**Background**

We run a fleet of 1/8 and 1/10 scale hire cars and small outdoor robots, and repair them in our own workshops. Steering and joints are moved by position servos, which meet rain, mud and blocked wheels. We need a brushless high-torque servo of the standard size that takes the place of any servo in the fleet. We need 5,000 a year.

**Goals**

- Stall torque 3.43 N m (35 kg cm) at 8.4 V.
- 60 degrees in 0.08 s without load.
- A lasting load of 4 kg on a 25 mm arm.
- 180 degrees of commanded travel. After a control fault, the output must stop within 110 degrees of centre.
- The angle is known at switch-on, without a homing move.
- Lost motion at the arm of 0.5 degrees at most.
- Worn gears can be changed with hand tools, without soldering.

**Constraints**

- Mount: an opening of 40.5 x 20.5 mm, one end of which comes off to let the servo in. From 14 mm below the mounting face, a gap 8 mm wide lets the lead out. Screws up to M4 stand on 48 x 10 mm.
- Room: 30 mm below the mounting face, 18 mm above it, and 60 mm in length.
- Arms: 25 straight 90 degree serrations, 5.9 mm across, held by an M3 screw. The output axis lies 10.5 mm from the body's lead end.
- Supply 6 to 8.4 V through the standard three-way servo plug, 2.54 mm pitch, plus in the middle, rated 3 A. Command pulses are 500 to 2,500 microseconds at up to 333 Hz.
- Mass 90 g at most.
- Outdoor use from -10 to 60 C, protected to IP67.

The designer's answer:

## What stall asks of a 20 mm wide body

60 degrees in 0.08 s is 750 deg/s, or 125 rpm. At stall, a 25 mm arm pulls with 3.43 / 0.025 = 137 N. The lasting load is 4 x 9.81 x 0.025 = 0.98 N m, so I rate the servo at 1.0 N m.

The opening leaves a body of 40 x 20 mm. With 1.25 mm side walls, the gear room is 17.5 mm wide and 36.8 mm long. A motor 17 mm across just fits upright. It gives 22 mN m at stall and 36,000 rpm free.

A ratio of 276:1 suits both ends, but for the run-up from rest:

- Torque: 3.43 / 276 = 12.4 mN m, 57% of the motor's stall torque. I estimate that the greased train passes 63 to 75%.
- Speed: 36,000 / 276 = 130 rpm, or 783 deg/s, which leaves 4% for drag.

## Folding 276:1 into the room

| Choice | Taken | Rejected | Why it loses |
|---|---|---|---|
| Motor | Upright | Lying down | Needs a crown or bevel gear at 34,500 rpm |
| Meshes | Four | Three | With 3.3:1 last, the other two need 9.1:1 each: 82 teeth of module 0.3, 24.6 mm across the pitch circle |
| Axes | Gears 1 and 3 share a pin | All in a row | Centres add up to 36.4 mm before any wheel radius |
| Case | Milled aluminium | Moulded glass-filled nylon | Holds in the heat, and is too soft for the pin's foot and the stops |
| Angle sensor | Potentiometer on the output | Magnet and chip | The output gear is magnetic steel and would draw off the field; a potentiometer wears, but fits |

| Mesh | Teeth | Module | Centres |
|---|---|---|---|
| Motor to gear 1 | 9:44 | 0.3 | 7.95 mm |
| Gear 1 to gear 2 | 11:48 | 0.3 | 8.85 mm |
| Gear 2 to gear 3 | 12:47 | 0.3 | 8.85 mm |
| Gear 3 to output | 10:33 | 0.5 | 10.75 mm |

Folded this way, motor and output stand 18.7 mm apart.

## The last mesh and the pin that carries it

The output wheel's pitch radius is 8.25 mm, so its teeth carry 3.43 / 0.00825 = 416 N. On a 4 mm face, the flank pressure is 190 x 2.3 x √(416 / (4 x 5) x 4.3 / 3.3) = 2,280 MPa, with 190 for steel on steel and 2.3 for tooth shape and overlap. Hard steel takes that only briefly. At 1.0 N m it falls to about 1,230 MPa.

Pinion and wheel forces push gear 3 the same way, so its 2 mm hardened pin bends to an estimated 1,000 MPa at stall. A 6 mm steel sleeve holds its foot in the 2.4 mm deck, and a bronze bush in the cover holds its head.

Gear 2 stands almost above the motor pinion. A bridge in the deck carries its lower bush on a post, and its hat-shaped wheel reaches down over that post. It turns on two pivots of its own.

## Output shaft, arm load and stops

Two 6 x 10 x 2.5 mm ball bearings stand 9.5 mm apart. The upper one sees about 151 N from the mesh and 208 N from the overhung arm. That is about 360 N at the worst arm angle, against a static rating of about 218 N. The lower one sees as much. At the lasting torque it is about 105 N. A larger upper bearing would cut into the stops beside its way in, so the stops must be laid out afresh, together with bearings for 360 N, before release.

A 2 mm spring pin in the output gear meets the ends of a track in the cover 100 degrees each side of centre. At stall it presses with 3.43 / 0.0056 = 612 N on about 1.4 x 1.5 mm of aluminium. That is 290 MPa, which can mark it. The controller therefore keeps to 90 degrees each way.

The potentiometer covers 220 degrees. Its blade springs into a slot 0.4 mm off the output axis, so the gear goes on one way only.

## Keeping water out of three case pieces

The case splits above and below a middle piece, so that gears and electronics are reached from opposite ends. At each joint a 0.6 mm ring lies in a 0.47 mm gap round a lip, squeezed by 22%. The four case screws stand outside both rings. An O-ring seals the shaft above the upper bearing, and the strain relief is squeezed in its window.

## Materials and processes at 5,000 a year

| Pieces | Material | Process |
|---|---|---|
| Gear cover, middle case, bottom cover | Aluminium 6061-T6 | Milled, anodised |
| Output gear | Stainless steel 420 | Turned, milled, hobbed, hardened, ground, passivated |
| Wheels 1 to 3, pinions 1 to 3 | 16MnCr5 | Turned, hobbed, the wheels' holes broached; joined, then case-hardened |
| Motor pinion, pin sleeve | 42CrMo4 | Turned; the pinion hobbed |
| Pin bushes, post bush | Phosphor bronze | Turned, reamed |
| Sensor retainer | PBT-GF30 | Injection moulded |
| Strain relief | TPU | Moulded on the lead |
| Thermal pad | Silicone | Die cut |
| Control board | FR4 | Etched, placed, reflowed |

Milling needs no case moulds, and cuts the gear cover's room and seats in one holding, which keeps its axes true to each other. Sintered gears would need a die for each shape and leave pores under the flanks.

A hob can't run past a wheel that stands against a pinion. So each compound gear is two pieces: the pinion's turned-down teeth are pressed into a toothed hole in its wheel, laser-welded, and hardened with it. The output gear is stainless because its spline and seal land stand in the wet.

Bought parts are the motor, potentiometer, bearings, pins, screws, seals, sensor cushion, plug and lead.

## Current, heat and the lead

The motor draws about 2.3 A at the lasting torque and 10 A at stall. The plug is rated 3 A, so the controller lets the stall current pass for 0.6 s at most. Its firmware, which must do this, isn't in the model yet.

Motor and sensor pins go straight into the board, without internal wires. The transistors face down on a silicone pad in the bottom cover. A three-core lead leaves at the output end, and a flange inside the wall takes a tug.

## Assembly and changing gears

1. Press the pin with its sleeve, and the post bush, into the deck. Put the motor in from below, with its pinion on, and screw it fast from above.
2. Draw the lead out through its window from inside, fit sensor and retainer, and solder the board's 14 joints from below.
3. Set gear 1, output gear, gear 2 and gear 3 on the deck, with grease.
4. Fit both covers and tighten four M2 x 28 screws from below, with thread lock.

For a gear change, four screws free the cover, and the gears lift off in reverse order. The board stays soldered. The motor pinion is the exception: it is pressed on its shaft under the bridge, so its spare is a whole middle case as it stands after step 2, with the plug on its lead. The other gears and both covers move over to it.

## Check against the brief

| Target | Verdict |
|---|---|
| 3.43 N m stall | To be tested; needs 57% efficiency |
| 0.08 s per 60 degrees | Missed from rest: the rotor's run-up adds about 0.005 s to 60 / 783 = 0.077 s, so the ratio must be worked out again. At full speed 4% is in hand for drag, to be tested |
| 4 kg at 25 mm, lasting | Missed in hot air: in motion the case warms by an estimated 45 K, so above about 50 C the controller cuts back. To reach 60 C, a longer motor, still wound for 36,000 rpm and held to 10 A, must lose at least 10/45 = 22% less heat, in a case at most 30 - 26.4 = 3.6 mm deeper; whether that is enough under the hand guard must be tested |
| 180 degrees of travel | Met: 90 each way |
| Stop within 110 degrees | Not shown: the stops stand at 100, but a full-torque hit can make the aluminium yield, at about 275 MPa. The track needs steel ends, and the running rotor's blow must be worked out, then tested |
| Angle at switch-on | Met: the sensor's 220 degrees cover the 200 between the stops |
| Lost motion 0.5 degrees | Missed: about 1 degree estimated, with all play taken up |
| Gear change without soldering | Met: the four case screws are all that has to come out. The spare output gear comes with its bearing and stop pin pressed in, and the motor pinion in a spare middle case with centre pin, post bush, motor, sensor, board, lead and plug in place |
| Mount and lead gap | Met: 0.25 mm a side; the relief is 6.8 mm wide and starts 15.7 mm below the face; 4.5 mm holes on 48 x 10 mm take M4 |
| 30 mm below, 18 above, 60 long | Met: 26.4, 16.0 and 54 mm |
| Arm | Met by the spline, with 25 serrations on 5.9 mm, and M3 thread; the axis lies 20 - 9.5 = 10.5 mm from the lead end |
| Plug rated 3 A | Met in form, with three contacts at 2.54 mm and plus in the middle, and at the lasting torque, with 2.3 A; missed at stall, with 10 A for up to 0.6 s; I ask the buyer whether this peak may pass |
| 6 to 8.4 V, command pulses | To be tested with the controller's firmware |
| 90 g | Met: 77 g |
| -10 to 60 C | To be tested; lasting torque is reduced as above |
| IP67 | To be tested |

The lost motion comes from tooth backlash and from play in the bores. The bores of gears 1 and 3 aren't ground after hardening, so they need room for the quench. Gear 3's bore must be honed after hardening, gear 2's pivots fitted closer in their bushes, and the last two meshes matched, which makes gear 2, gear 3 and the output gear one set of spares; whether that reaches 0.5 degrees, and still lets gear 3 turn on its bent pin, has to be worked out.

Weak spots, of which I accept only the last:

- Stall overloads bearings and flanks, and bends the centre pin hard. Besides stronger bearings, the last mesh needs a wider face, and the pin's fatigue has to be worked out. The sleeve's grip in the deck needs a test, and so does the pin's in the sleeve. That bore is reamed to K7, which grips the pin by at least 0.002 mm; H7 could leave it 0.008 mm loose.
- The stops can be marked by a full-torque hit, until they are steel.
- A new motor or sensor means unsoldering the board, or a spare middle case.

Not accepted, since they can hurt someone:

- There is no fuse and no brake. A fuse in the red core at the plug must stop a short from burning the lead, yet pass 10 A for 0.6 s; a robot joint that can drop its load needs a rest.
- The case can reach 50 + 45 = 95 C and burn a hand: the vehicle needs a vented plastic guard over it, tested for heat.

Open points, none yet in the model that follows:

- Holding up release: fuse, rest, guard, motor, ratio, firmware, output bearings, last mesh, centre pin, stops, the play of gears 2 and 3, the buyer's answer on the plug, and every test named above.

design.py (build123d, millimetres) builds the pieces and their assembly, and ends with product, the parts list, where each made piece names the folder of its shop programs. Its other words: bodies: what moves as one, the first standing still; joins: how the copies of a body hold; joints: a tree, each at 0 in the pose drawn; stops: copies that meet at the end of a range; couples: gears, screws, belts and cables; cables: drawn only; order: each copy with the way it comes from, and how far; show: about six seconds of the product at work; stands: false if it is held, hung or bolted down; mounted: what a wall, door or bench holds; yearly: how many are made in a year; spec: the ratings, loads, sizes and flows of such a product; drives: what moves each axis; tools: tool points with their payload; tolerances: datums, sizes and fits that matter, by piece. Part 1 of 2:

FILE: design.py
"""Standard-size brushless servo, 35 kg cm at 8.4 V: machined case, four steel meshes, potentiometer feedback."""
from collections import namedtuple
from math import acos, cos, degrees, pi, radians, sin, tan

from build123d import *


# ---- Case, outside. Heights (_Z) are measured from the screw heads, the lowest points.
LENGTH, WIDTH = 40, 20
CORNER_FLAT, CABLE_END_R, MOTOR_END_R = 2, 4.5, 3
BASE_Z, SEAT_Z, LOWER_SEAM_Z, UPPER_SEAM_Z = 1, 2, 6.2, 25
EAR_Z, EAR_TOP_Z, TOP_Z, BOSS_Z, SPLINE_TOP_Z = 26.4, 28.7, 37.2, 38.1, 42.4
EAR_SPAN, EAR_R, EAR_CHAMFER, EAR_CHAMFER_FROM = 54, 3, 0.2, 19.5
EAR_PITCH, EAR_HOLE_D, EAR_SLOT = (48, 10), 4.5, 3.2  # standard servo mount, 48 x 10
TOP_CHAMFER, BOSS_D, BOSS_CHAMFER, BASE_CHAMFER = 1.7, 14.2, 0.5, 0.8
GROOVES, GROOVE_Z, GROOVE_PITCH, GROOVE_W, GROOVE_DEPTH = 6, 9.1, 2.62, 1, 0.4
SCREW_PITCH, SCREW_D, SCREW_L, SCREW_CLEAR_D, SEAT_R = (34.6, 14.6), 2, 28, 2.2, 2.1
LEAD_Z, RELIEF_L, RELIEF_ROOT, RELIEF_TIP, RELIEF_R = 8.9, 5.3, (6.8, 3.6), (5, 2.4), 0.3
OUTPUT_X, SHAFT_HOLE_D = 9.5, 6.2
SPLINE_TEETH, SPLINE_D, SPLINE_LAND, SPLINE_CHAMFER = 25, 5.9, 0.1, 0.45  # 25T servo spline, straight 90 degree serrations
ARM_SCREW_D, ARM_SINK_D = 3, 3.6  # M3 arm screw

# ---- Gear train, 276 : 1
PRESSURE_ANGLE, BACKLASH, OUTPUT_BACKLASH = 20, 0.015, 0.01  # the backlash comes off each gear's teeth; the last mesh passes all of its own to the arm
WHEEL_3_BACKLASH = 0.025  # gear 3 has little play on its pin, so its wheel's teeth leave the room for its run-out
Gear = namedtuple("Gear", "module teeth shift backlash", defaults=[BACKLASH])
MOTOR_PINION, WHEEL_1 = Gear(0.3, 9, 0.45), Gear(0.3, 44, -0.45)
PINION_1, WHEEL_2 = Gear(0.3, 11, 0.4), Gear(0.3, 48, -0.4)
PINION_2, WHEEL_3 = Gear(0.3, 12, 0.4), Gear(0.3, 47, -0.4, WHEEL_3_BACKLASH)
PINION_3, OUTPUT_WHEEL = Gear(0.5, 10, 0.4, OUTPUT_BACKLASH), Gear(0.5, 33, -0.4, OUTPUT_BACKLASH)


def centres(a, b):
    return a.module * (a.teeth + b.teeth) / 2


def tip_d(gear):
    return gear.module * (gear.teeth + 2 + 2 * gear.shift)


def root_d(gear):
    return tip_d(gear) - 4.5 * gear.module


CENTRE_X = OUTPUT_X - centres(PINION_3, OUTPUT_WHEEL)
OUTER_X = CENTRE_X - centres(PINION_2, WHEEL_3)
MOTOR_X = CENTRE_X - centres(MOTOR_PINION, WHEEL_1)
PINION_1_Z, PINION_1_L, WHEEL_1_Z, WHEEL_1_W = 23, 3.9, 23.1, 1.2
WHEEL_2_Z, WHEEL_2_W, HAT_D, HAT_H, HAT_BORE_D, HAT_BORE_H = 25.2, 1.3, 8, 5.9, 5.2, 3.5
PINION_2_Z, PINION_2_L = WHEEL_2_Z + HAT_BORE_H, 5.1
PINION_3_Z, PINION_3_L, WHEEL_3_W = PINION_1_Z + PINION_1_L, 6.9, 2.4
WHEEL_3_Z = PINION_3_Z + PINION_3_L - WHEEL_3_W
# A pinion's turned-down teeth, the pilot hole in its wheel, their interference, and the length of the stub. The teeth carry the torque.
# Pinion and wheel are pressed together soft, laser-welded round the stub's end, and hardened as one.
Stub = namedtuple("Stub", "d pilot press length")
STUB_1 = Stub(3.5, 3, 0.01, WHEEL_1_Z + WHEEL_1_W - PINION_1_Z)
STUB_2, STUB_3 = Stub(3.8, 3.3, 0.01, HAT_H - HAT_BORE_H), Stub(5.4, 4.6, 0.02, WHEEL_3_W)
PRESS, LEAD_IN, SMALL_LEAD_IN, EDGE = 0.02, 0.3, 0.15, 0.1  # interference of the bushes; chamfers, the small one on thin walls
PIN_D, PIN_L, PIN_TOP_Z = 2, 16, 36.3  # the centre pin is m6, 2.002 to 2.008
GEAR_1_BORE_D = 2.07  # too fine a bore to grind, so it has 0.02 in hand for the quench and keeps 0.04 of play at least
GEAR_3_BORE_D = 2.03  # the closest running fit, since its play is backlash at the arm; the thick wall holds its size in the quench
PIVOT_D, PIVOT_L = 1.98, (2.2, 2.5)  # pinion 2 is solid, and turns in bronze on two pivots of its own, lower and upper
BUSH_BORE_D, BUSH_D, BUSH_L, BUSH_Z, BUSH_NOSE = 2.03, 4, 2.5, 33.95, (3.7, 0.5)  # in the cover; the nose stands on the seat's floor
BUSH_LAND = (3, 0.25)  # the raised thrust face, inside the roots of pinion 2 and clear of the tips of wheel 3
Bush = namedtuple("Bush", "bore d length flange_d flange_t")
PIN_SLEEVE = Bush(PIN_D, 6, 2.7, 7, 0.4)  # steel, reamed K7, so that it always grips the dowel; it spreads the pin's load over three times as much aluminium
POST_BUSH = Bush(BUSH_BORE_D, 3, 2.3, 4.2, 0.4)
MOTOR_PINION_Z, MOTOR_PINION_L = 22.4, 2  # pressed flush with the shaft's end
MOTOR_PINION_BORE, MOTOR_KNURL_D = 1.5, 1.52  # a drilled bore, into which the ridges of the shaft's knurl bite
MOTOR_PINION_D = 3.5  # topped, so that its teeth keep a land

# ---- Output gear and its bearings (MR106)
BEARING_BORE, BEARING_D, BEARING_W, INNER_RING_D, OUTER_RING_BORE = 6, 10, 2.5, 7.1, 8.7
BEARING_SEAT_D = BEARING_D - 0.005  # the lightest press, which leaves the balls their play down to -10 C
LOWER_BEARING_Z, UPPER_BEARING_Z, END_PLAY = 24.6, 34.1, 0.1
JOURNAL_D, JOURNAL_TOP_Z, SHOULDER_D, SHOULDER_R, SPLINE_Z = 5.99, 37.5, 6.6, 0.5, 38.1
SKIRT_D, OUTPUT_WHEEL_W, RING_RELIEF_D, RING_RELIEF_H = 12, 4, 8.4, 0.3
KEY_SLOT, KEY_DEPTH, KEY_OFFSET = (4.4, 1.6), 2.5, 0.4  # off centre, so that the sensor's blade goes in one way only
ARM_THREAD_L, ARM_DRILL_L = 5, 7
STOP_R, STOP_PIN_D, STOP_PIN_L, STOP_PIN_Z, STOP_GRIP_D, STOP_PIN_BORE, STOP_TRACK_W, TRAVEL = 5.6, 2, 5, 28.3, 2.04, 1.1, 2.7, 100

# ---- Case, inside
ROOM_L, ROOM_W, ROOM_CORNER, ROOM_R = 36.8, 17.5, 5.3, 3.2
LIP_PLAY, LIP_INSIDE, LOWER_LIP_H, UPPER_LIP_H = 0.02, 0.7, 1.15, 1.9  # above its seal the upper lip locates the gear cover
REBATE_W, REBATE_H, REBATE_CHAMFER, CASE_SEAL_D = 0.45, 0.8, 0.12, 0.6  # the case screws stand outside both seals, and so are no way in for water
ROOM_TOP_Z, ROOF_Z, WHEEL_3_ROOM_D, BEARING_WAY_D = 31.5, 34.2, 14.9, 10.4
SHAFT_SEAL_D, SHAFT_SEAL_SEAT_D, SHAFT_SEAL_SEAT_H = 0.8, 7.3, 1
CASE_THREAD_L, CASE_DRILL_L = 5.7, 7
DECK_Z, DECK_TOP_Z, LEDGE_Z, THROAT_W = 20.2, 22.6, 15.2, 10.1
OUTPUT_FOOT_D, OUTPUT_SPIGOT_D, OUTPUT_SPIGOT_Z = 7, 5.99, 27
BRIDGE_D, BRIDGE_X, BRIDGE_Z, POST_D, WHEEL_1_ROOM_D = 6.2, -9.7, 25, 4.7, 13.8
POST_Z = PINION_2_Z - POST_BUSH.flange_t
CHAMBER_D, CHAMBER_Z, POT_SEAT_H = 4, 24.6, 1.4
PILOT_UNDER, PILOT_OVER = 0.2, 0.5  # the hole for a reamer is so much narrower and deeper
FLOOR_Z, TRAY_LEDGE, TRAY_LEDGE_Z = 1.8, 1.4, 3.2
WINDOW, WINDOW_R, RELIEF_SQUEEZE = (6.2, 2.8), 0.8, 0.12
RELIEF_FLANGE_W, RELIEF_FLANGE_T, RELIEF_FLANGE_Z = 9.6, 1.2, (7.4, 12.2)

# ---- Motor, potentiometer, board and lead
MOTOR_D, MOTOR_L, MOTOR_CAP_D, MOTOR_CAP_L, MOTOR_BORE_D = 17, 15.5, 15.6, 3.1, 17.1
MOTOR_PILOT_D, MOTOR_PILOT_H, MOTOR_SHAFT_D, MAGNET_D, MAGNET_L = 3.98, 0.8, 1.5, 8, 11
MOTOR_SHAFT_L = MOTOR_PINION_Z + MOTOR_PINION_L - DECK_Z
SMALL_SCREW_D, SMALL_CLEAR_D, SMALL_THREAD_L, SMALL_DRILL_L = 1.6, 1.8, 3.2, 4.3
MOTOR_SCREW_L, MOTOR_SCREW_Y, RETAINER_SCREW_L, BOARD_SCREW_L = 5, 5.5, 8, 5
POT_W, POT_H, POT_R, POT_COLLAR_D, POT_COLLAR_H, POT_SHAFT_D, POT_HOLE_D = 10, 5.1, 2.1, 5, 1.2, 3, 3.3
POT_BLADE_T, POT_SLIT, POT_BLADE_Z, POT_TOP_Z = 1.65, (0.5, 5), 27.2, 29.6
CUSHION_D, CUSHION_T, CUSHION_Z = 4, 1.5, 13.95
BOARD_T, BOARD_GAP, STAND_OFF = 0.8, 1.1, 0.5  # shoulders on the phase pins keep the board off the motor's cap
BOARD_TOP_Z = DECK_Z - MOTOR_L - STAND_OFF
BOARD_Z = BOARD_TOP_Z - BOARD_T
PHASE_PINS, PHASE_PIN_D, PHASE_SHOULDER_D, PHASE_HOLE_D = [(-6.3, y) for y in (-4.3, 0, 4.3)], 0.8, 1.4, 1.1
HALL_PINS, HALL_PIN_D, HALL_HOLE_D = [(-14.6, 1.27 * k) for k in range(-2, 3)], 0.4, 0.7
POT_PINS, POT_PIN_D, POT_PIN_HOLE_D = [(OUTPUT_X + 1.27 * k, 4.2) for k in (-1, 0, 1)], 0.5, 0.75
LEAD_X, LEAD_WIRE_D, LEAD_HOLE_D = 13.4, 1.25, 1.1
LEAD_PADS = [(LEAD_X, 2.1 * k) for k in (-1, 0, 1)]
BOARD_SCREW_AT, BOARD_PILOT_D, PEG_AT, PEG_D, PEG_L, PEG_HOLE_D = (12.2, -5.2), 1.3, (13.6, 4.6), 1.2, 1.7, 1.3
RETAINER_SCREWS, RETAINER_T, BOSS_OD, DRAFT = [(8.2, y) for y in (-6.9, 6.9)], 1.2, 3.4, 1
STRAP_Z, STRAP_Y, PRESSER_D, WEB_T, WEB_LEAN = 9.8, (-2.6, 5.8), (4.6, 2.6), 1, 3
SHELF_Z, SHELF_X, SHELF_R, BOARD_BOSS_Z, PEG_FOOT_D, COMB_W, PIN_GUIDE_D = 5.5, (11.7, 14.8), 1.2, 9, 2.2, 1.3, 0.7
PIN_TAIL, TRANSISTOR_H = 0.5, 1.04
PAD_SIZE, PAD_R, PAD_T = (22, 12), 3, 0.8  # centred, so that it lies under all six transistors whichever way round the cover goes on
PLUG, PLUG_PITCH, PLUG_AT, LEAD_BEND_R = (14.5, 7.9, 2.6), 2.54, (4, 16), 6  # JR / Futaba servo plug

ON_BASE = (Align.CENTER, Align.CENTER, Align.MIN)
CUT = Mode.SUBTRACT


# ---- Outlines
def case_plan(inset=0):
    """The case below the ears: flats at the motor end, round at the cable end."""
    with BuildSketch() as plan:
        Rectangle(LENGTH, WIDTH)
        fillet(plan.vertices().group_by(Axis.X)[-1], CABLE_END_R)
        chamfer(plan.vertices().group_by(Axis.X)[0], CORNER_FLAT)
        if inset:
            offset(amount=-inset)
    return plan.sketch


def cover_plan():
    with BuildSketch() as plan:
        Rectangle(LENGTH, WIDTH)
        fillet(plan.vertices().group_by(Axis.X)[-1], CABLE_END_R)
        fillet(plan.vertices().group_by(Axis.X)[0], MOTOR_END_R)
    return plan.sketch


def ear_plan():
    with BuildSketch() as plan:
        RectangleRounded(EAR_SPAN, WIDTH, EAR_R)
        with GridLocations(*EAR_PITCH, 2, 2):
            Circle(EAR_HOLE_D / 2, mode=CUT)
        with GridLocations(EAR_SPAN, EAR_PITCH[1], 2, 2):
            Rectangle(EAR_SPAN - EAR_PITCH[0], EAR_SLOT, mode=CUT)
    return plan.sketch


def room_plan(grow=0):
    """The room inside all three case pieces; its cut corners leave metal for the screws."""
    with BuildSketch() as plan:
        Rectangle(ROOM_L + 2 * grow, ROOM_W + 2 * grow)
        chamfer(plan.vertices(), ROOM_CORNER + grow * (2 - 2 ** 0.5))
        fillet(plan.vertices(), ROOM_R + grow)
    return plan.sketch


def roof_plan():
    """Room for wheel 3 and pinion 2, the way in of the bearing, and the track whose ends stop the output."""
    end = TRAVEL - degrees((STOP_TRACK_W - STOP_PIN_D) / 2 / STOP_R)
    with BuildSketch() as plan:
        with Locations(((CENTRE_X + OUTER_X) / 2, 0)):
            SlotCenterToCenter(CENTRE_X - OUTER_X, WHEEL_3_ROOM_D)
        with Locations((OUTPUT_X, 0)):
            Circle(BEARING_WAY_D / 2)
            SlotArc(Edge.make_circle(STOP_R, start_angle=-end, end_angle=end), STOP_TRACK_W)
    return plan.sketch


def bay_plan():
    """The motor's bore and the potentiometer's pocket."""
    end = OUTPUT_X + THROAT_W / 2
    with BuildSketch() as plan:
        with Locations(((MOTOR_X + end) / 2, 0)):
            RectangleRounded(end - MOTOR_X, THROAT_W, POT_R)
        with Locations((MOTOR_X, 0)):
            Circle(MOTOR_BORE_D / 2)
    return plan.sketch


def beside_wheel_1(x, d):
    """A round boss on the deck, cut back to clear the first wheel."""
    with BuildSketch() as plan:
        with Locations((x, 0)):
            Circle(d / 2)
        with Locations((CENTRE_X, 0)):
            Circle(WHEEL_1_ROOM_D / 2, mode=CUT)
    return plan.sketch


def seat_plan():
    """The four corner recesses for the screw heads."""
    with BuildSketch() as plan:
        with GridLocations(LENGTH + 2, WIDTH + 2, 2, 2):
            RectangleRounded(LENGTH + 2 - SCREW_PITCH[0] + 2 * SEAT_R, WIDTH + 2 - SCREW_PITCH[1] + 2 * SEAT_R, SEAT_R)
    return plan.sketch


def window_plan(grow=0):
    with BuildSketch() as plan:
        RectangleRounded(WINDOW[0] + 2 * grow, WINDOW[1] + 2 * grow, WINDOW_R + grow)
    return plan.sketch


def key_plan():
    with BuildSketch() as plan:
        with Locations((0, KEY_OFFSET)):
            SlotOverall(*KEY_SLOT)
    return plan.sketch


def span_plan(xs, ys, r=0):
    """A rectangle between two values of x and two of y, its corners rounded at the cable end."""
    with BuildSketch() as plan:
        with Locations((sum(xs) / 2, sum(ys) / 2)):
            Rectangle(xs[1] - xs[0], ys[1] - ys[0])
        if r:
            fillet(plan.vertices().group_by(Axis.X)[-1], r)
    return plan.sketch


def spline_root_r():
    """Where the two flanks of a serration's gap meet."""
    half_gap = pi / SPLINE_TEETH - SPLINE_LAND / SPLINE_D
    return SPLINE_D / 2 * (cos(half_gap) - sin(half_gap))


def polar(r, angle):
    return r * cos(angle), r * sin(angle)


def half_tooth(gear, r, thinner=0):
    """Half the angle that an involute tooth spans at radius r."""
    angle, pitch_r = radians(PRESSURE_ANGLE), gear.module * gear.teeth / 2
    there = acos(min(1, pitch_r * cos(angle) / r))
    thickness = gear.module * (pi / 2 + 2 * gear.shift * tan(angle)) - gear.backlash - thinner
    return thickness / (2 * pitch_r) + tan(angle) - angle - tan(there) + there


def teeth_plan(gear, outside=None):
    """Involute teeth with round roots, the first on +X."""
    tip, root, step = (outside or tip_d(gear)) / 2, root_d(gear) / 2, 2 * pi / gear.teeth
    foot = root + 0.22 * gear.module
    radii = [foot + (tip - foot) * k / 6 for k in range(7)]
    with BuildSketch() as plan:
        with BuildLine():
            for k in range(gear.teeth):
                up, down = ([polar(r, k * step + side * half_tooth(gear, r)) for r in radii] for side in (-1, 1))
                Spline(up)
                ThreePointArc(up[-1], polar(tip, k * step), down[-1])
                Spline(down[::-1])
                ThreePointArc(down[0], polar(root, (k + 0.5) * step), polar(foot, (k + 1) * step - half_tooth(gear, foot)))
        make_face()
    return plan.sketch


def socket_points(pinion, stub):
    """The broached hole of a wheel, which grips the turned-down teeth of its pinion."""
    outside, pilot = (stub.d - stub.press) / 2, stub.pilot / 2
    radii = [pilot + (outside - pilot) * k / 4 for k in range(5)]
    flank = [(r, half_tooth(pinion, r, stub.press / 2)) for r in radii]
    crest = [(outside, flank[-1][1] * k / 3) for k in range(-2, 3)]
    tooth = [(r, -a) for r, a in flank] + crest + flank[::-1]
    return [polar(r, 2 * pi * k / pinion.teeth + a) for k in range(pinion.teeth) for r, a in tooth]


def corners():
    return GridLocations(*SCREW_PITCH, 2, 2)


def disc(x, d, z, y=0):
    """A round face at height z, to extrude as a boss or a bore."""
    with BuildSketch(Plane.XY.offset(z)) as face:
        with Locations((x, y)):
            Circle(d / 2)
    return face.sketch


def turned(*points):
    """A half section, as (diameter, height) corners, ready to revolve about Z."""
    with BuildSketch(Plane.XZ) as section:
        Polygon(*[(d / 2, z) for d, z in points], align=None)
    return section.sketch


def funnel(x, d, z, way, size=LEAD_IN, y=0):
    """The lead-in of a hole whose mouth lies at height z and faces up (way 1) or down (-1)."""
    with BuildPart() as cone:
        with Locations(Location((x, y, z), (90 + 90 * way, 0, 0))):
            Cone(d / 2 + size, d / 2, size, align=ON_BASE)
    return cone.part


def rebate_mouth(builder):
    """The inner edge of a case piece's lowest face, which passes over the seal."""
    return builder.faces().sort_by(Axis.Z)[0].inner_wires()[0].edges()


def level(z, plan):
    return Plane.XY.offset(z) * plan


# ---- Made pieces. The three case pieces share the product's origin.
def make_gear_cover():
    with BuildPart() as cover:
        extrude(level(EAR_Z, ear_plan()), EAR_TOP_Z - EAR_Z, dir=(0, 0, 1))
        chamfer(cover.faces().sort_by(Axis.Z)[-1].edges(), EAR_CHAMFER)
        with Locations((0, 0, EAR_Z)):
            Box(2 * EAR_CHAMFER_FROM, WIDTH, EAR_TOP_Z - EAR_Z, align=ON_BASE)
        extrude(level(EAR_TOP_Z, cover_plan()), TOP_Z - EAR_TOP_Z)
        chamfer(cover.faces().sort_by(Axis.Z)[-1].edges(), TOP_CHAMFER)
        extrude(disc(OUTPUT_X, BOSS_D, TOP_Z), BOSS_Z - TOP_Z)
        chamfer(cover.faces().sort_by(Axis.Z)[-1].edges(), BOSS_CHAMFER)
        extrude(level(UPPER_SEAM_Z, case_plan()), EAR_Z - UPPER_SEAM_Z)
        # gear room, seal rebate and roof
        extrude(level(UPPER_SEAM_Z, room_plan()), ROOM_TOP_Z - UPPER_SEAM_Z, mode=CUT)
        extrude(level(UPPER_SEAM_Z, room_plan(REBATE_W)), REBATE_H, mode=CUT)
        chamfer(rebate_mouth(cover), REBATE_CHAMFER)
        extrude(level(ROOM_TOP_Z, roof_plan()), ROOF_Z - ROOM_TOP_Z, dir=(0, 0, 1), mode=CUT)
        # seats of the bearing, the shaft seal and the pin bushes
        extrude(disc(OUTPUT_X, BEARING_SEAT_D, UPPER_BEARING_Z), BEARING_W, mode=CUT)
        add(funnel(OUTPUT_X, BEARING_SEAT_D, ROOF_Z, -1, SMALL_LEAD_IN), mode=CUT)
        extrude(disc(OUTPUT_X, SHAFT_SEAL_SEAT_D, UPPER_BEARING_Z + BEARING_W), SHAFT_SEAL_SEAT_H, mode=CUT)
        extrude(disc(OUTPUT_X, SHAFT_HOLE_D, ROOF_Z), BOSS_Z - ROOF_Z, mode=CUT)
        for x in (CENTRE_X, OUTER_X):
            extrude(disc(x, BUSH_D, BUSH_Z), BUSH_L - PILOT_OVER, mode=CUT)
            extrude(disc(x, BUSH_D - PILOT_UNDER, BUSH_Z), BUSH_L, mode=CUT)
            add(funnel(x, BUSH_D, ROOF_Z, -1, SMALL_LEAD_IN), mode=CUT)
        # M2 holes for the case screws
        with Locations((0, 0, UPPER_SEAM_Z)), corners():
            Cylinder(SCREW_D / 2, CASE_THREAD_L, align=ON_BASE, mode=CUT)
            Cylinder(0.8, CASE_DRILL_L, align=ON_BASE, mode=CUT)
    return cover.part


def make_middle_case():
    with BuildPart() as case:
        extrude(level(LOWER_SEAM_Z, case_plan()), UPPER_SEAM_Z - LOWER_SEAM_Z)
        extrude(level(UPPER_SEAM_Z, room_plan(-LIP_PLAY)), UPPER_LIP_H)
        chamfer(case.faces().sort_by(Axis.Z)[-1].edges(), LEAD_IN)
        for k in range(GROOVES):
            extrude(level(GROOVE_Z + k * GROOVE_PITCH, case_plan() - case_plan(GROOVE_DEPTH)), GROOVE_W / 2, both=True, mode=CUT)
        # gear deck: output spigot, the bridge over the motor pinion with the post of gear 2, and the seats of bush and sleeve
        extrude(level(DECK_TOP_Z, room_plan(-LIP_INSIDE)), UPPER_SEAM_Z + UPPER_LIP_H - DECK_TOP_Z, mode=CUT)
        extrude(disc(OUTPUT_X, OUTPUT_FOOT_D, DECK_TOP_Z), LOWER_BEARING_Z - DECK_TOP_Z)
        extrude(disc(OUTPUT_X, OUTPUT_SPIGOT_D, LOWER_BEARING_Z), OUTPUT_SPIGOT_Z - LOWER_BEARING_Z)
        chamfer(case.faces().sort_by(Axis.Z)[-1].edges(), LEAD_IN)
        extrude(level(DECK_TOP_Z, beside_wheel_1(BRIDGE_X, BRIDGE_D)), BRIDGE_Z - DECK_TOP_Z)
        extrude(level(BRIDGE_Z, beside_wheel_1(OUTER_X, POST_D)), POST_Z - BRIDGE_Z)
        extrude(disc(OUTER_X, POST_BUSH.d, POST_Z), -POST_BUSH.length, mode=CUT)
        extrude(disc(OUTER_X, POST_BUSH.d - PILOT_UNDER, POST_Z), -POST_BUSH.length - PILOT_OVER, mode=CUT)
        add(funnel(OUTER_X, POST_BUSH.d, POST_Z, 1, SMALL_LEAD_IN), mode=CUT)
        extrude(disc(CENTRE_X, PIN_SLEEVE.d, DECK_Z), DECK_TOP_Z - DECK_Z, mode=CUT)
        add(funnel(CENTRE_X, PIN_SLEEVE.d, DECK_TOP_Z, 1, SMALL_LEAD_IN), mode=CUT)
        # from below: room, seal rebate, motor bore, sensor pocket
        extrude(level(LOWER_SEAM_Z, room_plan()), LEDGE_Z - LOWER_SEAM_Z, mode=CUT)
        extrude(level(LOWER_SEAM_Z, room_plan(REBATE_W)), REBATE_H, mode=CUT)
        chamfer(rebate_mouth(case), REBATE_CHAMFER)
        extrude(level(LEDGE_Z, bay_plan()), DECK_Z - LEDGE_Z, mode=CUT)
        extrude(disc(MOTOR_X, CHAMBER_D, DECK_Z), CHAMBER_Z - DECK_Z, mode=CUT)
        extrude(disc(OUTPUT_X, POT_COLLAR_D, DECK_Z), POT_SEAT_H, mode=CUT)
        extrude(disc(OUTPUT_X, POT_HOLE_D, DECK_Z), OUTPUT_SPIGOT_Z - DECK_Z, mode=CUT)
        for x, d in ((MOTOR_X, CHAMBER_D), (OUTPUT_X, POT_COLLAR_D)):
            add(funnel(x, d, DECK_Z, -1), mode=CUT)
        for side in (-1, 1):
            extrude(disc(MOTOR_X, SMALL_CLEAR_D, DECK_Z, side * MOTOR_SCREW_Y), DECK_TOP_Z - DECK_Z, mode=CUT)
        for x, y in RETAINER_SCREWS:
            extrude(disc(x, SMALL_SCREW_D, LEDGE_Z, y), SMALL_THREAD_L, mode=CUT)
            extrude(disc(x, 1.25, LEDGE_Z, y), SMALL_DRILL_L, mode=CUT)
        with Locations((0, 0, LOWER_SEAM_Z)), corners():
            Cylinder(SCREW_CLEAR_D / 2, UPPER_SEAM_Z - LOWER_SEAM_Z, align=ON_BASE, mode=CUT)
        # window for the strain relief
        extrude(Pos(LENGTH / 2, 0, LEAD_Z) * (Plane.YZ * window_plan()), -3, mode=CUT)
    return case.part


def make_bottom_cover():
    with BuildPart() as cover:
        extrude(level(BASE_Z, case_plan()), LOWER_SEAM_Z - BASE_Z)
        chamfer(cover.faces().sort_by(Axis.Z)[0].edges(), BASE_CHAMFER)
        extrude(level(LOWER_SEAM_Z, room_plan(-LIP_PLAY)), LOWER_LIP_H)
        chamfer(cover.faces().sort_by(Axis.Z)[-1].edges(), SMALL_LEAD_IN)
        # tray, stepped in below the board to leave metal round the screw seats
        extrude(level(TRAY_LEDGE_Z, room_plan(-LIP_INSIDE)), LOWER_SEAM_Z + LOWER_LIP_H - TRAY_LEDGE_Z, mode=CUT)
        extrude(level(FLOOR_Z, room_plan(-TRAY_LEDGE)), TRAY_LEDGE_Z - FLOOR_Z, mode=CUT)
        extrude(level(BASE_Z, seat_plan()), SEAT_Z - BASE_Z, mode=CUT)
        with Locations((0, 0, SEAT_Z)), corners():
            Cylinder(SCREW_CLEAR_D / 2, LOWER_SEAM_Z - SEAT_Z, align=ON_BASE, mode=CUT)
    return cover.part


def serration_gap(start, end):
    """A 90 degree groove along the shaft, on +X, with the cone in which its cutter runs out."""
    root, depth = spline_root_r(), 0.34
    with BuildPart() as gap:
        with BuildSketch(Plane.XY.offset(start)):
            Polygon((root, 0), (root + depth, -depth), (root + depth, depth), align=None)
        extrude(amount=end - start)
        with BuildSketch(Plane.XY.offset(start)):
            Polygon((root, 0), (root + depth, 0), (root + depth, depth), align=None)
        revolve(axis=Axis((0, 0, start), (-1, 0, 0)), revolution_arc=180)
    return gap.part


def make_output_gear():
    """Its origin is the mouth of the lower bearing's seat."""
    wheel_top, relief = BEARING_W + OUTPUT_WHEEL_W, BEARING_W + RING_RELIEF_H
    shoulder, journal, spline, top = (z - LOWER_BEARING_Z for z in (UPPER_BEARING_Z - END_PLAY, JOURNAL_TOP_Z, SPLINE_Z, SPLINE_TOP_Z))
    with BuildPart() as gear:
        revolve(turned((BEARING_D + 2 * LEAD_IN, 0), (SKIRT_D, 0), (SKIRT_D, wheel_top), (SHOULDER_D, wheel_top), (SHOULDER_D, shoulder), (JOURNAL_D, shoulder),
                       (JOURNAL_D, journal), (SPLINE_D, journal + SMALL_LEAD_IN), (SPLINE_D, top - SPLINE_CHAMFER), (SPLINE_D - 2 * SPLINE_CHAMFER, top), (0, top),
                       (0, relief), (RING_RELIEF_D, relief), (RING_RELIEF_D, BEARING_W), (BEARING_SEAT_D, BEARING_W), (BEARING_SEAT_D, LEAD_IN)), Axis.Z)
        extrude(level(BEARING_W, teeth_plan(OUTPUT_WHEEL) - disc(0, SKIRT_D - 1, 0)), OUTPUT_WHEEL_W)
        fillet([e for e in gear.edges().filter_by(GeomType.CIRCLE) if abs(e.radius - SHOULDER_D / 2) + abs(e.center().Z - wheel_top) < 1e-4], SHOULDER_R)
        gap = serration_gap(spline, top)
        with PolarLocations(0, SPLINE_TEETH):
            add(gap, mode=CUT)
        # M3 hole for the arm screw
        sink = (ARM_SINK_D - ARM_SCREW_D) / 2
        revolve(turned((0, top), (0, top - ARM_DRILL_L), (2.5, top - ARM_DRILL_L), (2.5, top - ARM_THREAD_L), (ARM_SCREW_D, top - ARM_THREAD_L),
                       (ARM_SCREW_D, top - sink), (ARM_SINK_D, top)), Axis.Z, mode=CUT)
        # slot for the potentiometer's blade, in line with the hole for the stop pin
        extrude(level(relief, key_plan()), KEY_DEPTH, mode=CUT)
        chamfer(gear.faces().filter_by(Plane.XY).filter_by_position(Axis.Z, relief - 0.01, relief + 0.01)[0].inner_wires()[0].edges(), LEAD_IN)
        extrude(disc(STOP_R, STOP_PIN_D, wheel_top), STOP_PIN_Z - LOWER_BEARING_Z - wheel_top, mode=CUT)
        add(funnel(STOP_R, STOP_PIN_D, wheel_top, 1, SMALL_LEAD_IN), mode=CUT)
    return gear.part


def pinion_teeth(gear, length, stub):
    """A pinion whose lowest teeth are turned down to go into its wheel."""
    with BuildPart() as pinion:
        extrude(teeth_plan(gear), length)
        revolve(turned((stub.d - 2 * SMALL_LEAD_IN, 0), (10, 0), (10, stub.length), (stub.d, stub.length), (stub.d, SMALL_LEAD_IN)), Axis.Z, mode=CUT)
    return pinion.part


def bored_pinion(gear, length, stub, bore):
    with BuildPart() as pinion:
        add(pinion_teeth(gear, length, stub))
        extrude(disc(0, bore, 0), length, mode=CUT)
        for z, way in ((0, -1), (length, 1)):
            add(funnel(0, bore, z, way, SMALL_LEAD_IN), mode=CUT)
    return pinion.part


def make_pinion_1():
    return bored_pinion(PINION_1, PINION_1_L, STUB_1, GEAR_1_BORE_D)


def make_pinion_2():
    """Cut on its shaft; its origin is the shoulder that stands on the post's bush."""
    with BuildPart() as pinion:
        extrude(disc(0, PIVOT_D, -PIVOT_L[0]), PINION_2_L + sum(PIVOT_L))
        chamfer(pinion.edges().filter_by(GeomType.CIRCLE), LEAD_IN)
        add(pinion_teeth(PINION_2, PINION_2_L, STUB_2))
    return pinion.part


def make_pinion_3():
    return bored_pinion(PINION_3, PINION_3_L, STUB_3, GEAR_3_BORE_D)


def socket_mouth(stub, z, way):
    """The countersink that leads a stub into its wheel."""
    return funnel(0, stub.pilot - EDGE, z, way, (stub.d - stub.pilot) / 2 + EDGE)


def flat_wheel(gear, width, pinion, stub):
    """Its origin is the face by which the pinion goes in."""
    with BuildPart() as wheel:
        extrude(teeth_plan(gear), width)
        with BuildSketch():
            Polygon(*socket_points(pinion, stub), align=None)
            Circle(stub.pilot / 2)
        extrude(amount=width, mode=CUT)
        add(socket_mouth(stub, 0, -1), mode=CUT)
    return wheel.part


def make_wheel_1():
    return flat_wheel(WHEEL_1, WHEEL_1_W, PINION_1, STUB_1)


def make_wheel_2():
    """Hat-shaped, to cover the post on which it stands."""
    with BuildPart() as wheel:
        extrude(teeth_plan(WHEEL_2), WHEEL_2_W)
        extrude(disc(0, HAT_D, 0), HAT_H)
        extrude(disc(0, HAT_BORE_D, 0), HAT_BORE_H, mode=CUT)
        with BuildSketch():
            Polygon(*socket_points(PINION_2, STUB_2), align=None)
            Circle(STUB_2.pilot / 2)
        extrude(amount=HAT_H, mode=CUT)
        add(socket_mouth(STUB_2, HAT_H, 1), mode=CUT)
    return wheel.part


def make_wheel_3():
    return flat_wheel(WHEEL_3, WHEEL_3_W, PINION_3, STUB_3)


def make_motor_pinion():
    with BuildPart() as pinion:
        extrude(teeth_plan(MOTOR_PINION, MOTOR_PINION_D), MOTOR_PINION_L)
        extrude(disc(0, MOTOR_PINION_BORE, 0), MOTOR_PINION_L, mode=CUT)
        add(funnel(0, MOTOR_PINION_BORE, 0, -1, SMALL_LEAD_IN), mode=CUT)
    return pinion.part


def make_pin_bush():
    """Its origin is the thrust face; the press bears on the shoulder round it."""
    d, (nose_d, nose_l), (land_d, land_h) = BUSH_D + PRESS, BUSH_NOSE, BUSH_LAND
    with BuildPart() as bush:
        revolve(turned((BUSH_BORE_D + 2 * LEAD_IN, 0), (land_d, 0), (land_d, land_h), (d, land_h), (d, BUSH_L - nose_l - (d - nose_d) / 2),
                       (nose_d, BUSH_L - nose_l), (nose_d, BUSH_L), (BUSH_BORE_D, BUSH_L), (BUSH_BORE_D, LEAD_IN)), Axis.Z)
    return bush.part


def flanged_bush(size):
    """Its origin is the thrust face, on top of the flange on which the press stops."""
    d = size.d + PRESS
    with BuildPart() as bush:
        revolve(turned((size.bore + 2 * SMALL_LEAD_IN, 0), (size.flange_d, 0), (size.flange_d, -size.flange_t), (d, -size.flange_t), (d, LEAD_IN - size.length),
                       (d - LEAD_IN, -size.length), (size.bore, -size.length), (size.bore, -SMALL_LEAD_IN)), Axis.Z)
    return bush.part


def make_pin_sleeve():
    return flanged_bush(PIN_SLEEVE)


def make_post_bush():
    return flanged_bush(POST_BUSH)


def presser_core():
    """The hollow under the boss that presses on the cushion."""
    with BuildPart() as core:
        extrude(disc(OUTPUT_X, PRESSER_D[1], STRAP_Z), CUSHION_Z - RETAINER_T - STRAP_Z, taper=DRAFT)
    return core.part


def make_sensor_retainer():
    """A strap on two feet presses the potentiometer home and guides its pins; a shelf below it carries the board, and combs the lead's cores
    over their holes. It shares the product's origin."""
    strap_top = STRAP_Z + RETAINER_T
    web_top = SHELF_X[0] - (strap_top - SHELF_Z) * tan(radians(WEB_LEAN))
    with BuildPart() as retainer:
        with BuildSketch(Plane.XY.offset(STRAP_Z)):
            add(span_plan((RETAINER_SCREWS[0][0], SHELF_X[0]), STRAP_Y))
            with Locations((RETAINER_SCREWS[0][0], 0)):
                SlotCenterToCenter(2 * RETAINER_SCREWS[1][1], BOSS_OD, rotation=90)
        extrude(amount=RETAINER_T)
        # web, and the shelf with the board's screw boss and peg
        with BuildSketch(Plane.XZ.offset(-STRAP_Y[1])):
            Polygon((SHELF_X[0], SHELF_Z), (SHELF_X[0] + WEB_T, SHELF_Z), (web_top + WEB_T, strap_top), (web_top, strap_top), align=None)
        extrude(amount=STRAP_Y[1] - STRAP_Y[0])
        extrude(level(SHELF_Z, span_plan(SHELF_X, (BOARD_SCREW_AT[1], STRAP_Y[1]), SHELF_R)), RETAINER_T)
        x, y = BOARD_SCREW_AT
        extrude(disc(x, BOSS_OD, BOARD_TOP_Z, y), BOARD_BOSS_Z - BOARD_TOP_Z)
        extrude(disc(x, BOARD_PILOT_D, BOARD_TOP_Z, y), BOARD_BOSS_Z - BOARD_TOP_Z, mode=CUT)
        x, y = PEG_AT
        extrude(disc(x, PEG_FOOT_D, BOARD_TOP_Z, y), SHELF_Z - BOARD_TOP_Z)
        extrude(disc(x, PEG_D, BOARD_TOP_Z, y), -PEG_L)
        chamfer(retainer.faces().sort_by(Axis.Z)[0].edges(), LEAD_IN)
        # presser and feet
        extrude(disc(OUTPUT_X, PRESSER_D[0], strap_top), CUSHION_Z - strap_top, taper=DRAFT)
        add(presser_core(), mode=CUT)
        for x, y in RETAINER_SCREWS:
            extrude(disc(x, BOSS_OD, strap_top, y), LEDGE_Z - strap_top, taper=DRAFT / 2)
            extrude(disc(x, SMALL_CLEAR_D, STRAP_Z, y), LEDGE_Z - STRAP_Z, mode=CUT)
        # guides of the potentiometer's pins and of the lead's cores
        for x, y in POT_PINS:
            extrude(disc(x, PIN_GUIDE_D, STRAP_Z, y), RETAINER_T, mode=CUT)
            add(funnel(x, PIN_GUIDE_D, strap_top, 1, SMALL_LEAD_IN, y), mode=CUT)
        with BuildSketch(Plane.XY.offset(SHELF_Z)):
            with Locations(*[(x + 1, y) for x, y in LEAD_PADS]):
                SlotCenterToCenter(2, COMB_W)
        extrude(amount=RETAINER_T, mode=CUT)
    return retainer.part


def lead_slot():
    """The section of the three-core ribbon."""
    with BuildSketch() as slot:
        with GridLocations(LEAD_WIRE_D, 1, 3, 1):
            Circle(LEAD_WIRE_D / 2)
        Rectangle(2 * LEAD_WIRE_D, LEAD_WIRE_D / 2)
    return slot.sketch


def make_strain_relief():
    """Moulded on to the lead, and drawn through its window from inside until the taper snaps out; the flange takes a tug.
    Its origin lies on the case's end face, and the lead runs along X."""
    low, high = (z - LEAD_Z for z in RELIEF_FLANGE_Z)
    with BuildPart() as relief:
        with BuildSketch(Plane.YZ):
            RectangleRounded(*RELIEF_ROOT, RELIEF_R)
        with BuildSketch(Plane.YZ.offset(RELIEF_L)):
            RectangleRounded(*RELIEF_TIP, RELIEF_R)
        loft()
        extrude(Plane.YZ * window_plan(RELIEF_SQUEEZE), (ROOM_L - LENGTH - RELIEF_FLANGE_T) / 2)
        with BuildSketch(Plane.XY.offset(low)):
            with Locations((-LENGTH / 2, 0)):
                add(room_plan() - room_plan(-RELIEF_FLANGE_T))
            Rectangle(LENGTH / 2, RELIEF_FLANGE_W, mode=Mode.INTERSECT)
        extrude(amount=high - low)
        extrude(Plane.YZ * lead_slot(), 10, both=True, mode=CUT)
    return relief.part


def board_holes():
    return [(at, d) for places, d in ((PHASE_PINS, PHASE_HOLE_D), (HALL_PINS, HALL_HOLE_D), (POT_PINS, POT_PIN_HOLE_D), (LEAD_PADS, LEAD_HOLE_D),
                                      ([BOARD_SCREW_AT], SMALL_CLEAR_D), ([PEG_AT], PEG_HOLE_D)) for at in places]


def make_control_board():
    with BuildPart() as board:
        extrude(room_plan(-BOARD_GAP), BOARD_T)
        for (x, y), d in board_holes():
            extrude(disc(x, d, 0, y), BOARD_T, mode=CUT)
    return board.part


def make_thermal_pad():
    with BuildPart() as pad:
        with BuildSketch():
            RectangleRounded(*PAD_SIZE, PAD_R)
        extrude(amount=PAD_T)
    return pad.part


# ---- Bought pieces
def make_motor_stator():
    """Can, windings and plastic rear cap with the Hall sensors; its origin is the middle of the mounting face."""
    rear, tail = -MOTOR_L, BOARD_Z - PIN_TAIL - DECK_Z
    with BuildPart() as stator:
        revolve(turned((MOTOR_SHAFT_D + 0.04, MOTOR_PILOT_H), (MOTOR_SHAFT_D + 0.04, -2.3), (MAGNET_D + 0.5, -2.3), (MAGNET_D + 0.5, -2.7 - MAGNET_L),
                       (MOTOR_SHAFT_D + 0.04, -2.7 - MAGNET_L), (MOTOR_SHAFT_D + 0.04, rear), (MOTOR_CAP_D, rear),
                       (MOTOR_CAP_D, rear + MOTOR_CAP_L), (MOTOR_D, rear + MOTOR_CAP_L), (MOTOR_D, -0.3), (MOTOR_D - 0.6, 0), (MOTOR_PILOT_D, 0),
                       (MOTOR_PILOT_D, MOTOR_PILOT_H - EDGE), (MOTOR_PILOT_D - 2 * EDGE, MOTOR_PILOT_H)), Axis.Z)
        for side in (-1, 1):
            extrude(disc(0, SMALL_SCREW_D, 0, side * MOTOR_SCREW_Y), -SMALL_THREAD_L, mode=CUT)
        for places, d in ((PHASE_PINS, PHASE_PIN_D), (HALL_PINS, HALL_PIN_D)):
            for x, y in places:
                extrude(disc(x - MOTOR_X, d, rear, y), tail - rear)
        for x, y in PHASE_PINS:
            extrude(disc(x - MOTOR_X, PHASE_SHOULDER_D, rear, y), -STAND_OFF)
    return stator.part


def make_motor_rotor():
    with BuildPart() as rotor:
        extrude(disc(0, MOTOR_KNURL_D, MOTOR_SHAFT_L), -MOTOR_PINION_L)  # a fine straight knurl, drawn plain at its mean diameter
        chamfer(rotor.faces().sort_by(Axis.Z)[-1].edges(), SMALL_LEAD_IN)
        extrude(disc(0, MOTOR_SHAFT_D, 1 - MOTOR_L), MOTOR_L - 1 + MOTOR_SHAFT_L - MOTOR_PINION_L)
        extrude(disc(0, MAGNET_D, -2.5), -MAGNET_L)
    return rotor.part


def make_potentiometer_body():
    """Its three long pins reach the board; its origin is the middle of the face that lies against the deck."""
    with BuildPart() as body:
        with BuildSketch():
            RectangleRounded(POT_W, POT_W, POT_R)
        extrude(amount=-POT_H)
        chamfer(body.faces().sort_by(Axis.Z)[-1].edges(), LEAD_IN)
        extrude(disc(0, POT_COLLAR_D - 0.03, 0), POT_COLLAR_H)
        extrude(disc(0, POT_SHAFT_D + 0.04, POT_COLLAR_H), -POT_COLLAR_H - 3.05, mode=CUT)
        for x, y in POT_PINS:
            extrude(disc(x - OUTPUT_X, POT_PIN_D, -POT_H, y), BOARD_Z - PIN_TAIL - DECK_Z + POT_H)
    return body.part


def make_potentiometer_shaft():
    """Its slit blade springs into the output gear's slot, without play."""
    with BuildPart() as shaft:
        extrude(disc(0, POT_SHAFT_D, -3), POT_TOP_Z - DECK_Z + 3)
        chamfer(shaft.faces().sort_by(Axis.Z)[-1].edges(), 0.3)
        # the two flanks of the blade, each with its lead-in, and the slit
        blade, top = POT_BLADE_Z - DECK_Z, POT_TOP_Z - DECK_Z
        with BuildSketch(Plane.YZ):
            for side in (-1, 1):
                flank, outside = KEY_OFFSET + side * POT_BLADE_T / 2, side * POT_SHAFT_D
                corners_of_cut = [(flank, blade), (outside, blade), (outside, top), (flank - side * SMALL_LEAD_IN, top), (flank, top - 2 * LEAD_IN)]
                Polygon(*corners_of_cut[::side], align=None)
            with Locations((KEY_OFFSET, top - POT_SLIT[1] / 2)):
                Rectangle(*POT_SLIT)
        extrude(amount=POT_SHAFT_D, both=True, mode=CUT)
    return shaft.part


def make_bearing_inner_ring():
    with BuildPart() as ring:
        revolve(turned((BEARING_BORE, 0), (INNER_RING_D, 0), (INNER_RING_D, BEARING_W), (BEARING_BORE, BEARING_W)), Axis.Z)
    return ring.part


def make_bearing_outer_ring():
    """With its balls and cage, drawn as a plain ring"""
    cage = INNER_RING_D + 0.06
    with BuildPart() as ring:
        revolve(turned((OUTER_RING_BORE, 0), (BEARING_D - 2 * EDGE, 0), (BEARING_D, EDGE), (BEARING_D, BEARING_W - EDGE), (BEARING_D - 2 * EDGE, BEARING_W),
                       (OUTER_RING_BORE, BEARING_W), (OUTER_RING_BORE, BEARING_W - 0.2), (cage, BEARING_W - 0.2), (cage, 0.2), (OUTER_RING_BORE, 0.2)), Axis.Z)
    return ring.part


def make_centre_pin():
    with BuildPart() as pin:
        revolve(turned((0, 0), (PIN_D - LEAD_IN, 0), (PIN_D, LEAD_IN), (PIN_D, PIN_L - LEAD_IN), (PIN_D - LEAD_IN, PIN_L), (0, PIN_L)), Axis.Z)
    return pin.part


def make_stop_pin():
    """Coiled strip that springs against its hole, drawn as a plain tube"""
    with BuildPart() as pin:
        revolve(turned((STOP_PIN_BORE, 0), (STOP_GRIP_D - LEAD_IN, 0), (STOP_GRIP_D, LEAD_IN), (STOP_GRIP_D, STOP_PIN_L - LEAD_IN),
                       (STOP_GRIP_D - LEAD_IN, STOP_PIN_L), (STOP_PIN_BORE, STOP_PIN_L)), Axis.Z)
    return pin.part


def make_sensor_cushion():
    """A self-adhesive rubber foot, squeezed by a quarter."""
    with BuildPart() as cushion:
        revolve(turned((0, 0), (CUSHION_D, 0), (0.85 * CUSHION_D, -CUSHION_T), (0, -CUSHION_T)), Axis.Z)
    return cushion.part

def cap_screw(d, length, head_d, key, knurls=0):
    with BuildPart() as screw:
        with BuildSketch():
            Circle(head_d / 2)
            if knurls:
                with PolarLocations(head_d / 2, knurls):
                    Rectangle(0.14, 0.14, rotation=45, mode=CUT)
        extrude(amount=d)
        revolve(turned((head_d - 0.4, d), (head_d + 0.4, d - 0.4), (head_d + 0.4, d)), Axis.Z, mode=CUT)
        revolve(turned((0, -length), (0.76 * d, -length), (d, 0.12 * d - length), (d, 0), (0, 0)), Axis.Z)
        with BuildSketch(Plane.XY.offset(d)):
            RegularPolygon(key / 2, 6, major_radius=False)
        extrude(amount=-0.55 * d, mode=CUT)
    return screw.part


def make_case_screw():
    return cap_screw(SCREW_D, SCREW_L, 3.8, 1.5, knurls=30)


def make_motor_screw():
    return cap_screw(SMALL_SCREW_D, MOTOR_SCREW_L, 3, 1.5)


def make_retainer_screw():
    return cap_screw(SMALL_SCREW_D, RETAINER_SCREW_L, 3, 1.5)


def make_board_screw():
    """A pan head with a cross recess; it forms its own thread."""
    with BuildPart() as screw:
        revolve(turned((0, -BOARD_SCREW_L), (0.3, -BOARD_SCREW_L), (SMALL_SCREW_D, 1.3 - BOARD_SCREW_L), (SMALL_SCREW_D, 0), (3, 0), (3, 0.75), (2.1, 1.3), (0, 1.3)), Axis.Z)
        with BuildSketch(Plane.XY.offset(1.3)):
            Rectangle(1.6, 0.4)
            Rectangle(0.4, 1.6)
        extrude(amount=-0.8, mode=CUT)
    return screw.part


def make_case_seal():
    """An O-ring, drawn as it lies round a lip."""
    path = room_plan((REBATE_W - LIP_PLAY) / 2).face().outer_wire()
    with BuildPart() as seal:
        with BuildSketch(Plane(path @ 0, z_dir=path % 0)):
            Circle(CASE_SEAL_D / 2)
        sweep(path=path)
    return seal.part


def make_shaft_seal():
    with BuildPart() as seal:
        Torus((5.8 + SHAFT_SEAL_D) / 2, SHAFT_SEAL_D / 2)
    return seal.part


def make_plug():
    """Three sockets, plus in the middle; the bevelled edges key it. The wires enter at its origin."""
    length, width, height = PLUG
    with BuildPart() as plug:
        Box(length, width, height, align=(Align.MAX, Align.CENTER, Align.MIN))
        chamfer(plug.edges().filter_by(Axis.X).group_by(Axis.Z)[-1], 0.5)
        for x, size, depth in ((-length, 0.9, 6), (0, 1.7, -2)):
            with BuildSketch(Plane.YZ.offset(x)):
                with Locations((0, height / 2)), GridLocations(PLUG_PITCH, 1, 3, 1):
                    Rectangle(size, size)
            extrude(amount=depth, mode=CUT)
        with Locations((4 - length, 0, height)), GridLocations(1, PLUG_PITCH, 1, 3):
            Box(3, 1.4, 0.8, mode=CUT)
    return plug.part


# ---- Assembly
def at(x, z, y=0, turn=0, over=False):
    return Location((x, y, z), (180 * over, 0, turn))


def meshing(gear, toward, mate, mate_turn):
    """How far a gear is turned so that it meshes with a mate that lies in the direction "toward"."""
    return (toward + 180 / gear.teeth + (toward + 180 - mate_turn) * mate.teeth / gear.teeth) % (360 / gear.teeth)


GEAR_3_TURN = meshing(PINION_3, 0, OUTPUT_WHEEL, 0)
GEAR_2_TURN = meshing(PINION_2, 0, WHEEL_3, GEAR_3_TURN)
GEAR_1_TURN = meshing(PINION_1, 180, WHEEL_2, GEAR_2_TURN)
MOTOR_TURN = meshing(MOTOR_PINION, 0, WHEEL_1, GEAR_1_TURN)
SCREW_PLACES = [(sx * SCREW_PITCH[0] / 2, sy * SCREW_PITCH[1] / 2) for sx in (-1, 1) for sy in (-1, 1)]

if __name__ == "__main__":
    bush, inner_ring, outer_ring, case_seal = make_pin_bush(), make_bearing_inner_ring(), make_bearing_outer_ring(), make_case_seal()
    case_screw, motor_screw, retainer_screw = make_case_screw(), make_motor_screw(), make_retainer_screw()
    assembly = Compound(children=[
        at(0, 0) * make_middle_case(),  # Middle case-1
        at(0, 0) * make_gear_cover(),  # Gear cover-1
        at(0, 0) * make_bottom_cover(),  # Bottom cover-1
        at(OUTPUT_X, LOWER_BEARING_Z) * make_output_gear(),  # Output gear-1
        at(OUTPUT_X + STOP_R, STOP_PIN_Z) * make_stop_pin(),  # Stop pin-1
        *[at(OUTPUT_X, z) * inner_ring for z in (LOWER_BEARING_Z, UPPER_BEARING_Z)],  # Bearing inner ring
        *[at(OUTPUT_X, z) * outer_ring for z in (LOWER_BEARING_Z, UPPER_BEARING_Z)],  # Bearing outer ring
        at(CENTRE_X, PINION_3_Z + PINION_3_L, turn=-GEAR_3_TURN, over=True) * make_pinion_3(),  # Pinion 3-1
        at(CENTRE_X, WHEEL_3_Z, turn=GEAR_3_TURN) * make_wheel_3(),  # Wheel 3-1
        at(OUTER_X, PINION_2_Z, turn=GEAR_2_TURN) * make_pinion_2(),  # Pinion 2-1
        at(OUTER_X, WHEEL_2_Z, turn=GEAR_2_TURN) * make_wheel_2(),  # Wheel 2-1
        at(CENTRE_X, PINION_1_Z, turn=GEAR_1_TURN) * make_pinion_1(),  # Pinion 1-1
        at(CENTRE_X, WHEEL_1_Z + WHEEL_1_W, turn=-GEAR_1_TURN, over=True) * make_wheel_1(),  # Wheel 1-1
        at(MOTOR_X, MOTOR_PINION_Z, turn=MOTOR_TURN) * make_motor_pinion(),  # Motor pinion-1
        at(CENTRE_X, PIN_TOP_Z - PIN_L) * make_centre_pin(),  # Centre pin-1
        at(CENTRE_X, PINION_1_Z) * make_pin_sleeve(),  # Pin sleeve-1
        at(OUTER_X, PINION_2_Z) * make_post_bush(),  # Post bush-1
        *[at(x, BUSH_Z) * bush for x in (CENTRE_X, OUTER_X)],  # Pin bush
        at(MOTOR_X, DECK_Z) * make_motor_stator(),  # Motor stator-1
        at(MOTOR_X, DECK_Z) * make_motor_rotor(),  # Motor rotor-1
        *[at(MOTOR_X, DECK_TOP_Z, side * MOTOR_SCREW_Y) * motor_screw for side in (-1, 1)],  # Motor screw
        at(OUTPUT_X, DECK_Z) * make_potentiometer_body(),  # Potentiometer body-1
        at(OUTPUT_X, DECK_Z) * make_potentiometer_shaft(),  # Potentiometer shaft-1
        at(0, 0) * make_sensor_retainer(),  # Sensor retainer-1
        at(OUTPUT_X, DECK_Z - POT_H) * make_sensor_cushion(),  # Sensor cushion-1
        *[at(x, STRAP_Z, y, over=True) * retainer_screw for x, y in RETAINER_SCREWS],  # Retainer screw
        at(0, BOARD_Z) * make_control_board(),  # Control board-1
        at(BOARD_SCREW_AT[0], BOARD_Z, BOARD_SCREW_AT[1], over=True) * make_board_screw(),  # Board screw-1
        at(0, FLOOR_Z) * make_thermal_pad(),  # Thermal pad-1
        at(LENGTH / 2, LEAD_Z) * make_strain_relief(),  # Strain relief-1
        *[at(0, z + REBATE_H / 2) * case_seal for z in (LOWER_SEAM_Z, UPPER_SEAM_Z)],  # Case seal
        at(OUTPUT_X, UPPER_BEARING_Z + BEARING_W + SHAFT_SEAL_SEAT_H / 2) * make_shaft_seal(),  # Shaft seal-1
        *[at(x, SEAT_Z, y, over=True) * case_screw for x, y in SCREW_PLACES],  # Case screw
        at(PLUG_AT[0], 0, PLUG_AT[1]) * make_plug(),  # Plug-1
    ])


# ---- Cables
def lead_wire(k):
    """One core of the lead, k = -1, 0 or 1 across the ribbon: from the board through the strain relief to the plug.
    The lead is 300 long; only its first bend is drawn"""
    y, tip, r = k * LEAD_WIRE_D, LENGTH / 2 + RELIEF_L, LEAD_BEND_R - k * LEAD_WIRE_D
    wide = PLUG_AT[1] - LEAD_BEND_R - k * LEAD_WIRE_D
    return [["case", [*LEAD_PADS[k + 1], BOARD_TOP_Z], [0, 0, 1]],
            ["case", [*LEAD_PADS[k + 1], BOARD_TOP_Z + 1], [0, 0, 1]],
            ["case", [ROOM_L / 2 - RELIEF_FLANGE_T, y, LEAD_Z], [1, 0, 0]],
            ["case", [tip, y, LEAD_Z], [1, 0, 0]],
            ["case", [tip + r, LEAD_BEND_R, LEAD_Z - 1], [0, 1, -0.2]],
            ["case", [tip + r - wide, PLUG_AT[1] - y, LEAD_Z / 2], [-1, 0, -0.28]],
            ["case", [PLUG_AT[0] - 1.9, PLUG_AT[1] - k * PLUG_PITCH, PLUG[2] / 2], [-1, 0, 0]]]


def put(*copies, way=(0, 0, 1), travel=20):
    return {"put": list(copies), "from": list(way), "travel": travel}


def group(name, first, *steps):
    return {"group": name, "steps": [{"put": first}, *steps]}


def hinge(name, x, z, **more):
    return {"name": name, "type": "hinge", "on": "case", "moves": name, "at": [x, 0, z], "axis": [0, 0, 1], **more}


def mesh(follows, drive, pinion, wheel, between):
    return {"follows": follows, "drive": drive, "ratio": -wheel.teeth / pinion.teeth, "between": between}


def band(size, d, z, x=0):
    """The tolerance of a piece's round face of diameter d, at height z."""
    return {"features": [{"at": [x + d / 2, 0, z], "size": size}]}


BELOW = (0, 0, -1)
ALUMINIUM, GEAR_STEEL, STAINLESS = "aluminium 6061-T6", "case-hardening steel 16MnCr5", "stainless steel 420"
TOUGH_STEEL, BRONZE, RETAINER_PLASTIC, RELIEF_RUBBER = "alloy steel 42CrMo4", "phosphor bronze", "PBT-GF30", "TPU"
VOLTS, STALL_A = 8.4, 10
MOTOR = f"brushless motor 1715, 4 poles, 3 Hall sensors, knurled shaft, insulating rear cap, {VOLTS} V 2.5 A rated, 36000 rpm, stall {STALL_A} A and 22 mN m"
POTENTIOMETER = "servo potentiometer 5k, 220 degrees, 3 mm shaft with a slit blade, long board pins"
BEARING = "open ball bearing MR106 6x10x2.5, greased"

product = {
    "name": "Brushless high-torque servo, standard size",
    "yearly": 5000,
    "pieces": {
        "Gear cover": {"folder": "gear_cover", "material": ALUMINIUM, "finish": "#1e1e24 anodised aluminium"},
        "Middle case": {"folder": "middle_case", "material": ALUMINIUM, "finish": "#c0283a anodised aluminium"},
        "Bottom cover": {"folder": "bottom_cover", "material": ALUMINIUM, "finish": "#1e1e24 anodised aluminium"},
        "Output gear": {"folder": "output_gear", "material": STAINLESS, "finish": "stainless steel"},  # its spline and seal land stand in the wet
        **{f"{kind} {k}": {"folder": f"{kind.lower()}_{k}", "material": GEAR_STEEL, "finish": "steel"} for kind in ("Wheel", "Pinion") for k in (1, 2, 3)},
        "Motor pinion": {"folder": "motor_pinion", "material": TOUGH_STEEL, "finish": "steel"},
        "Pin sleeve": {"folder": "pin_sleeve", "material": TOUGH_STEEL, "finish": "steel"},
        "Pin bush": {"folder": "pin_bush", "material": BRONZE, "finish": "bronze"},
        "Post bush": {"folder": "post_bush", "material": BRONZE, "finish": "bronze"},
        "Sensor retainer": {"folder": "sensor_retainer", "material": RETAINER_PLASTIC, "finish": "white plastic"},
        "Strain relief": {"folder": "strain_relief", "material": RELIEF_RUBBER, "finish": "black rubber"},
        "Thermal pad": {"folder": "thermal_pad", "material": "silicone", "finish": "light blue rubber"},  # soft, ceramic-filled and self-adhesive
        "Control board": {"folder": "control_board", "material": "FR4", "finish": "green plastic"},
        # Each part of a bought unit is given one material
        "Motor stator": {"bought": MOTOR, "material": "steel", "finish": "steel", "grams": 15,
                         "threads": [{"male": False, "d": SMALL_SCREW_D, "pitch": 0.35, "from": [0, y, 0], "to": [0, y, -SMALL_THREAD_L]} for y in (-MOTOR_SCREW_Y, MOTOR_SCREW_Y)]},
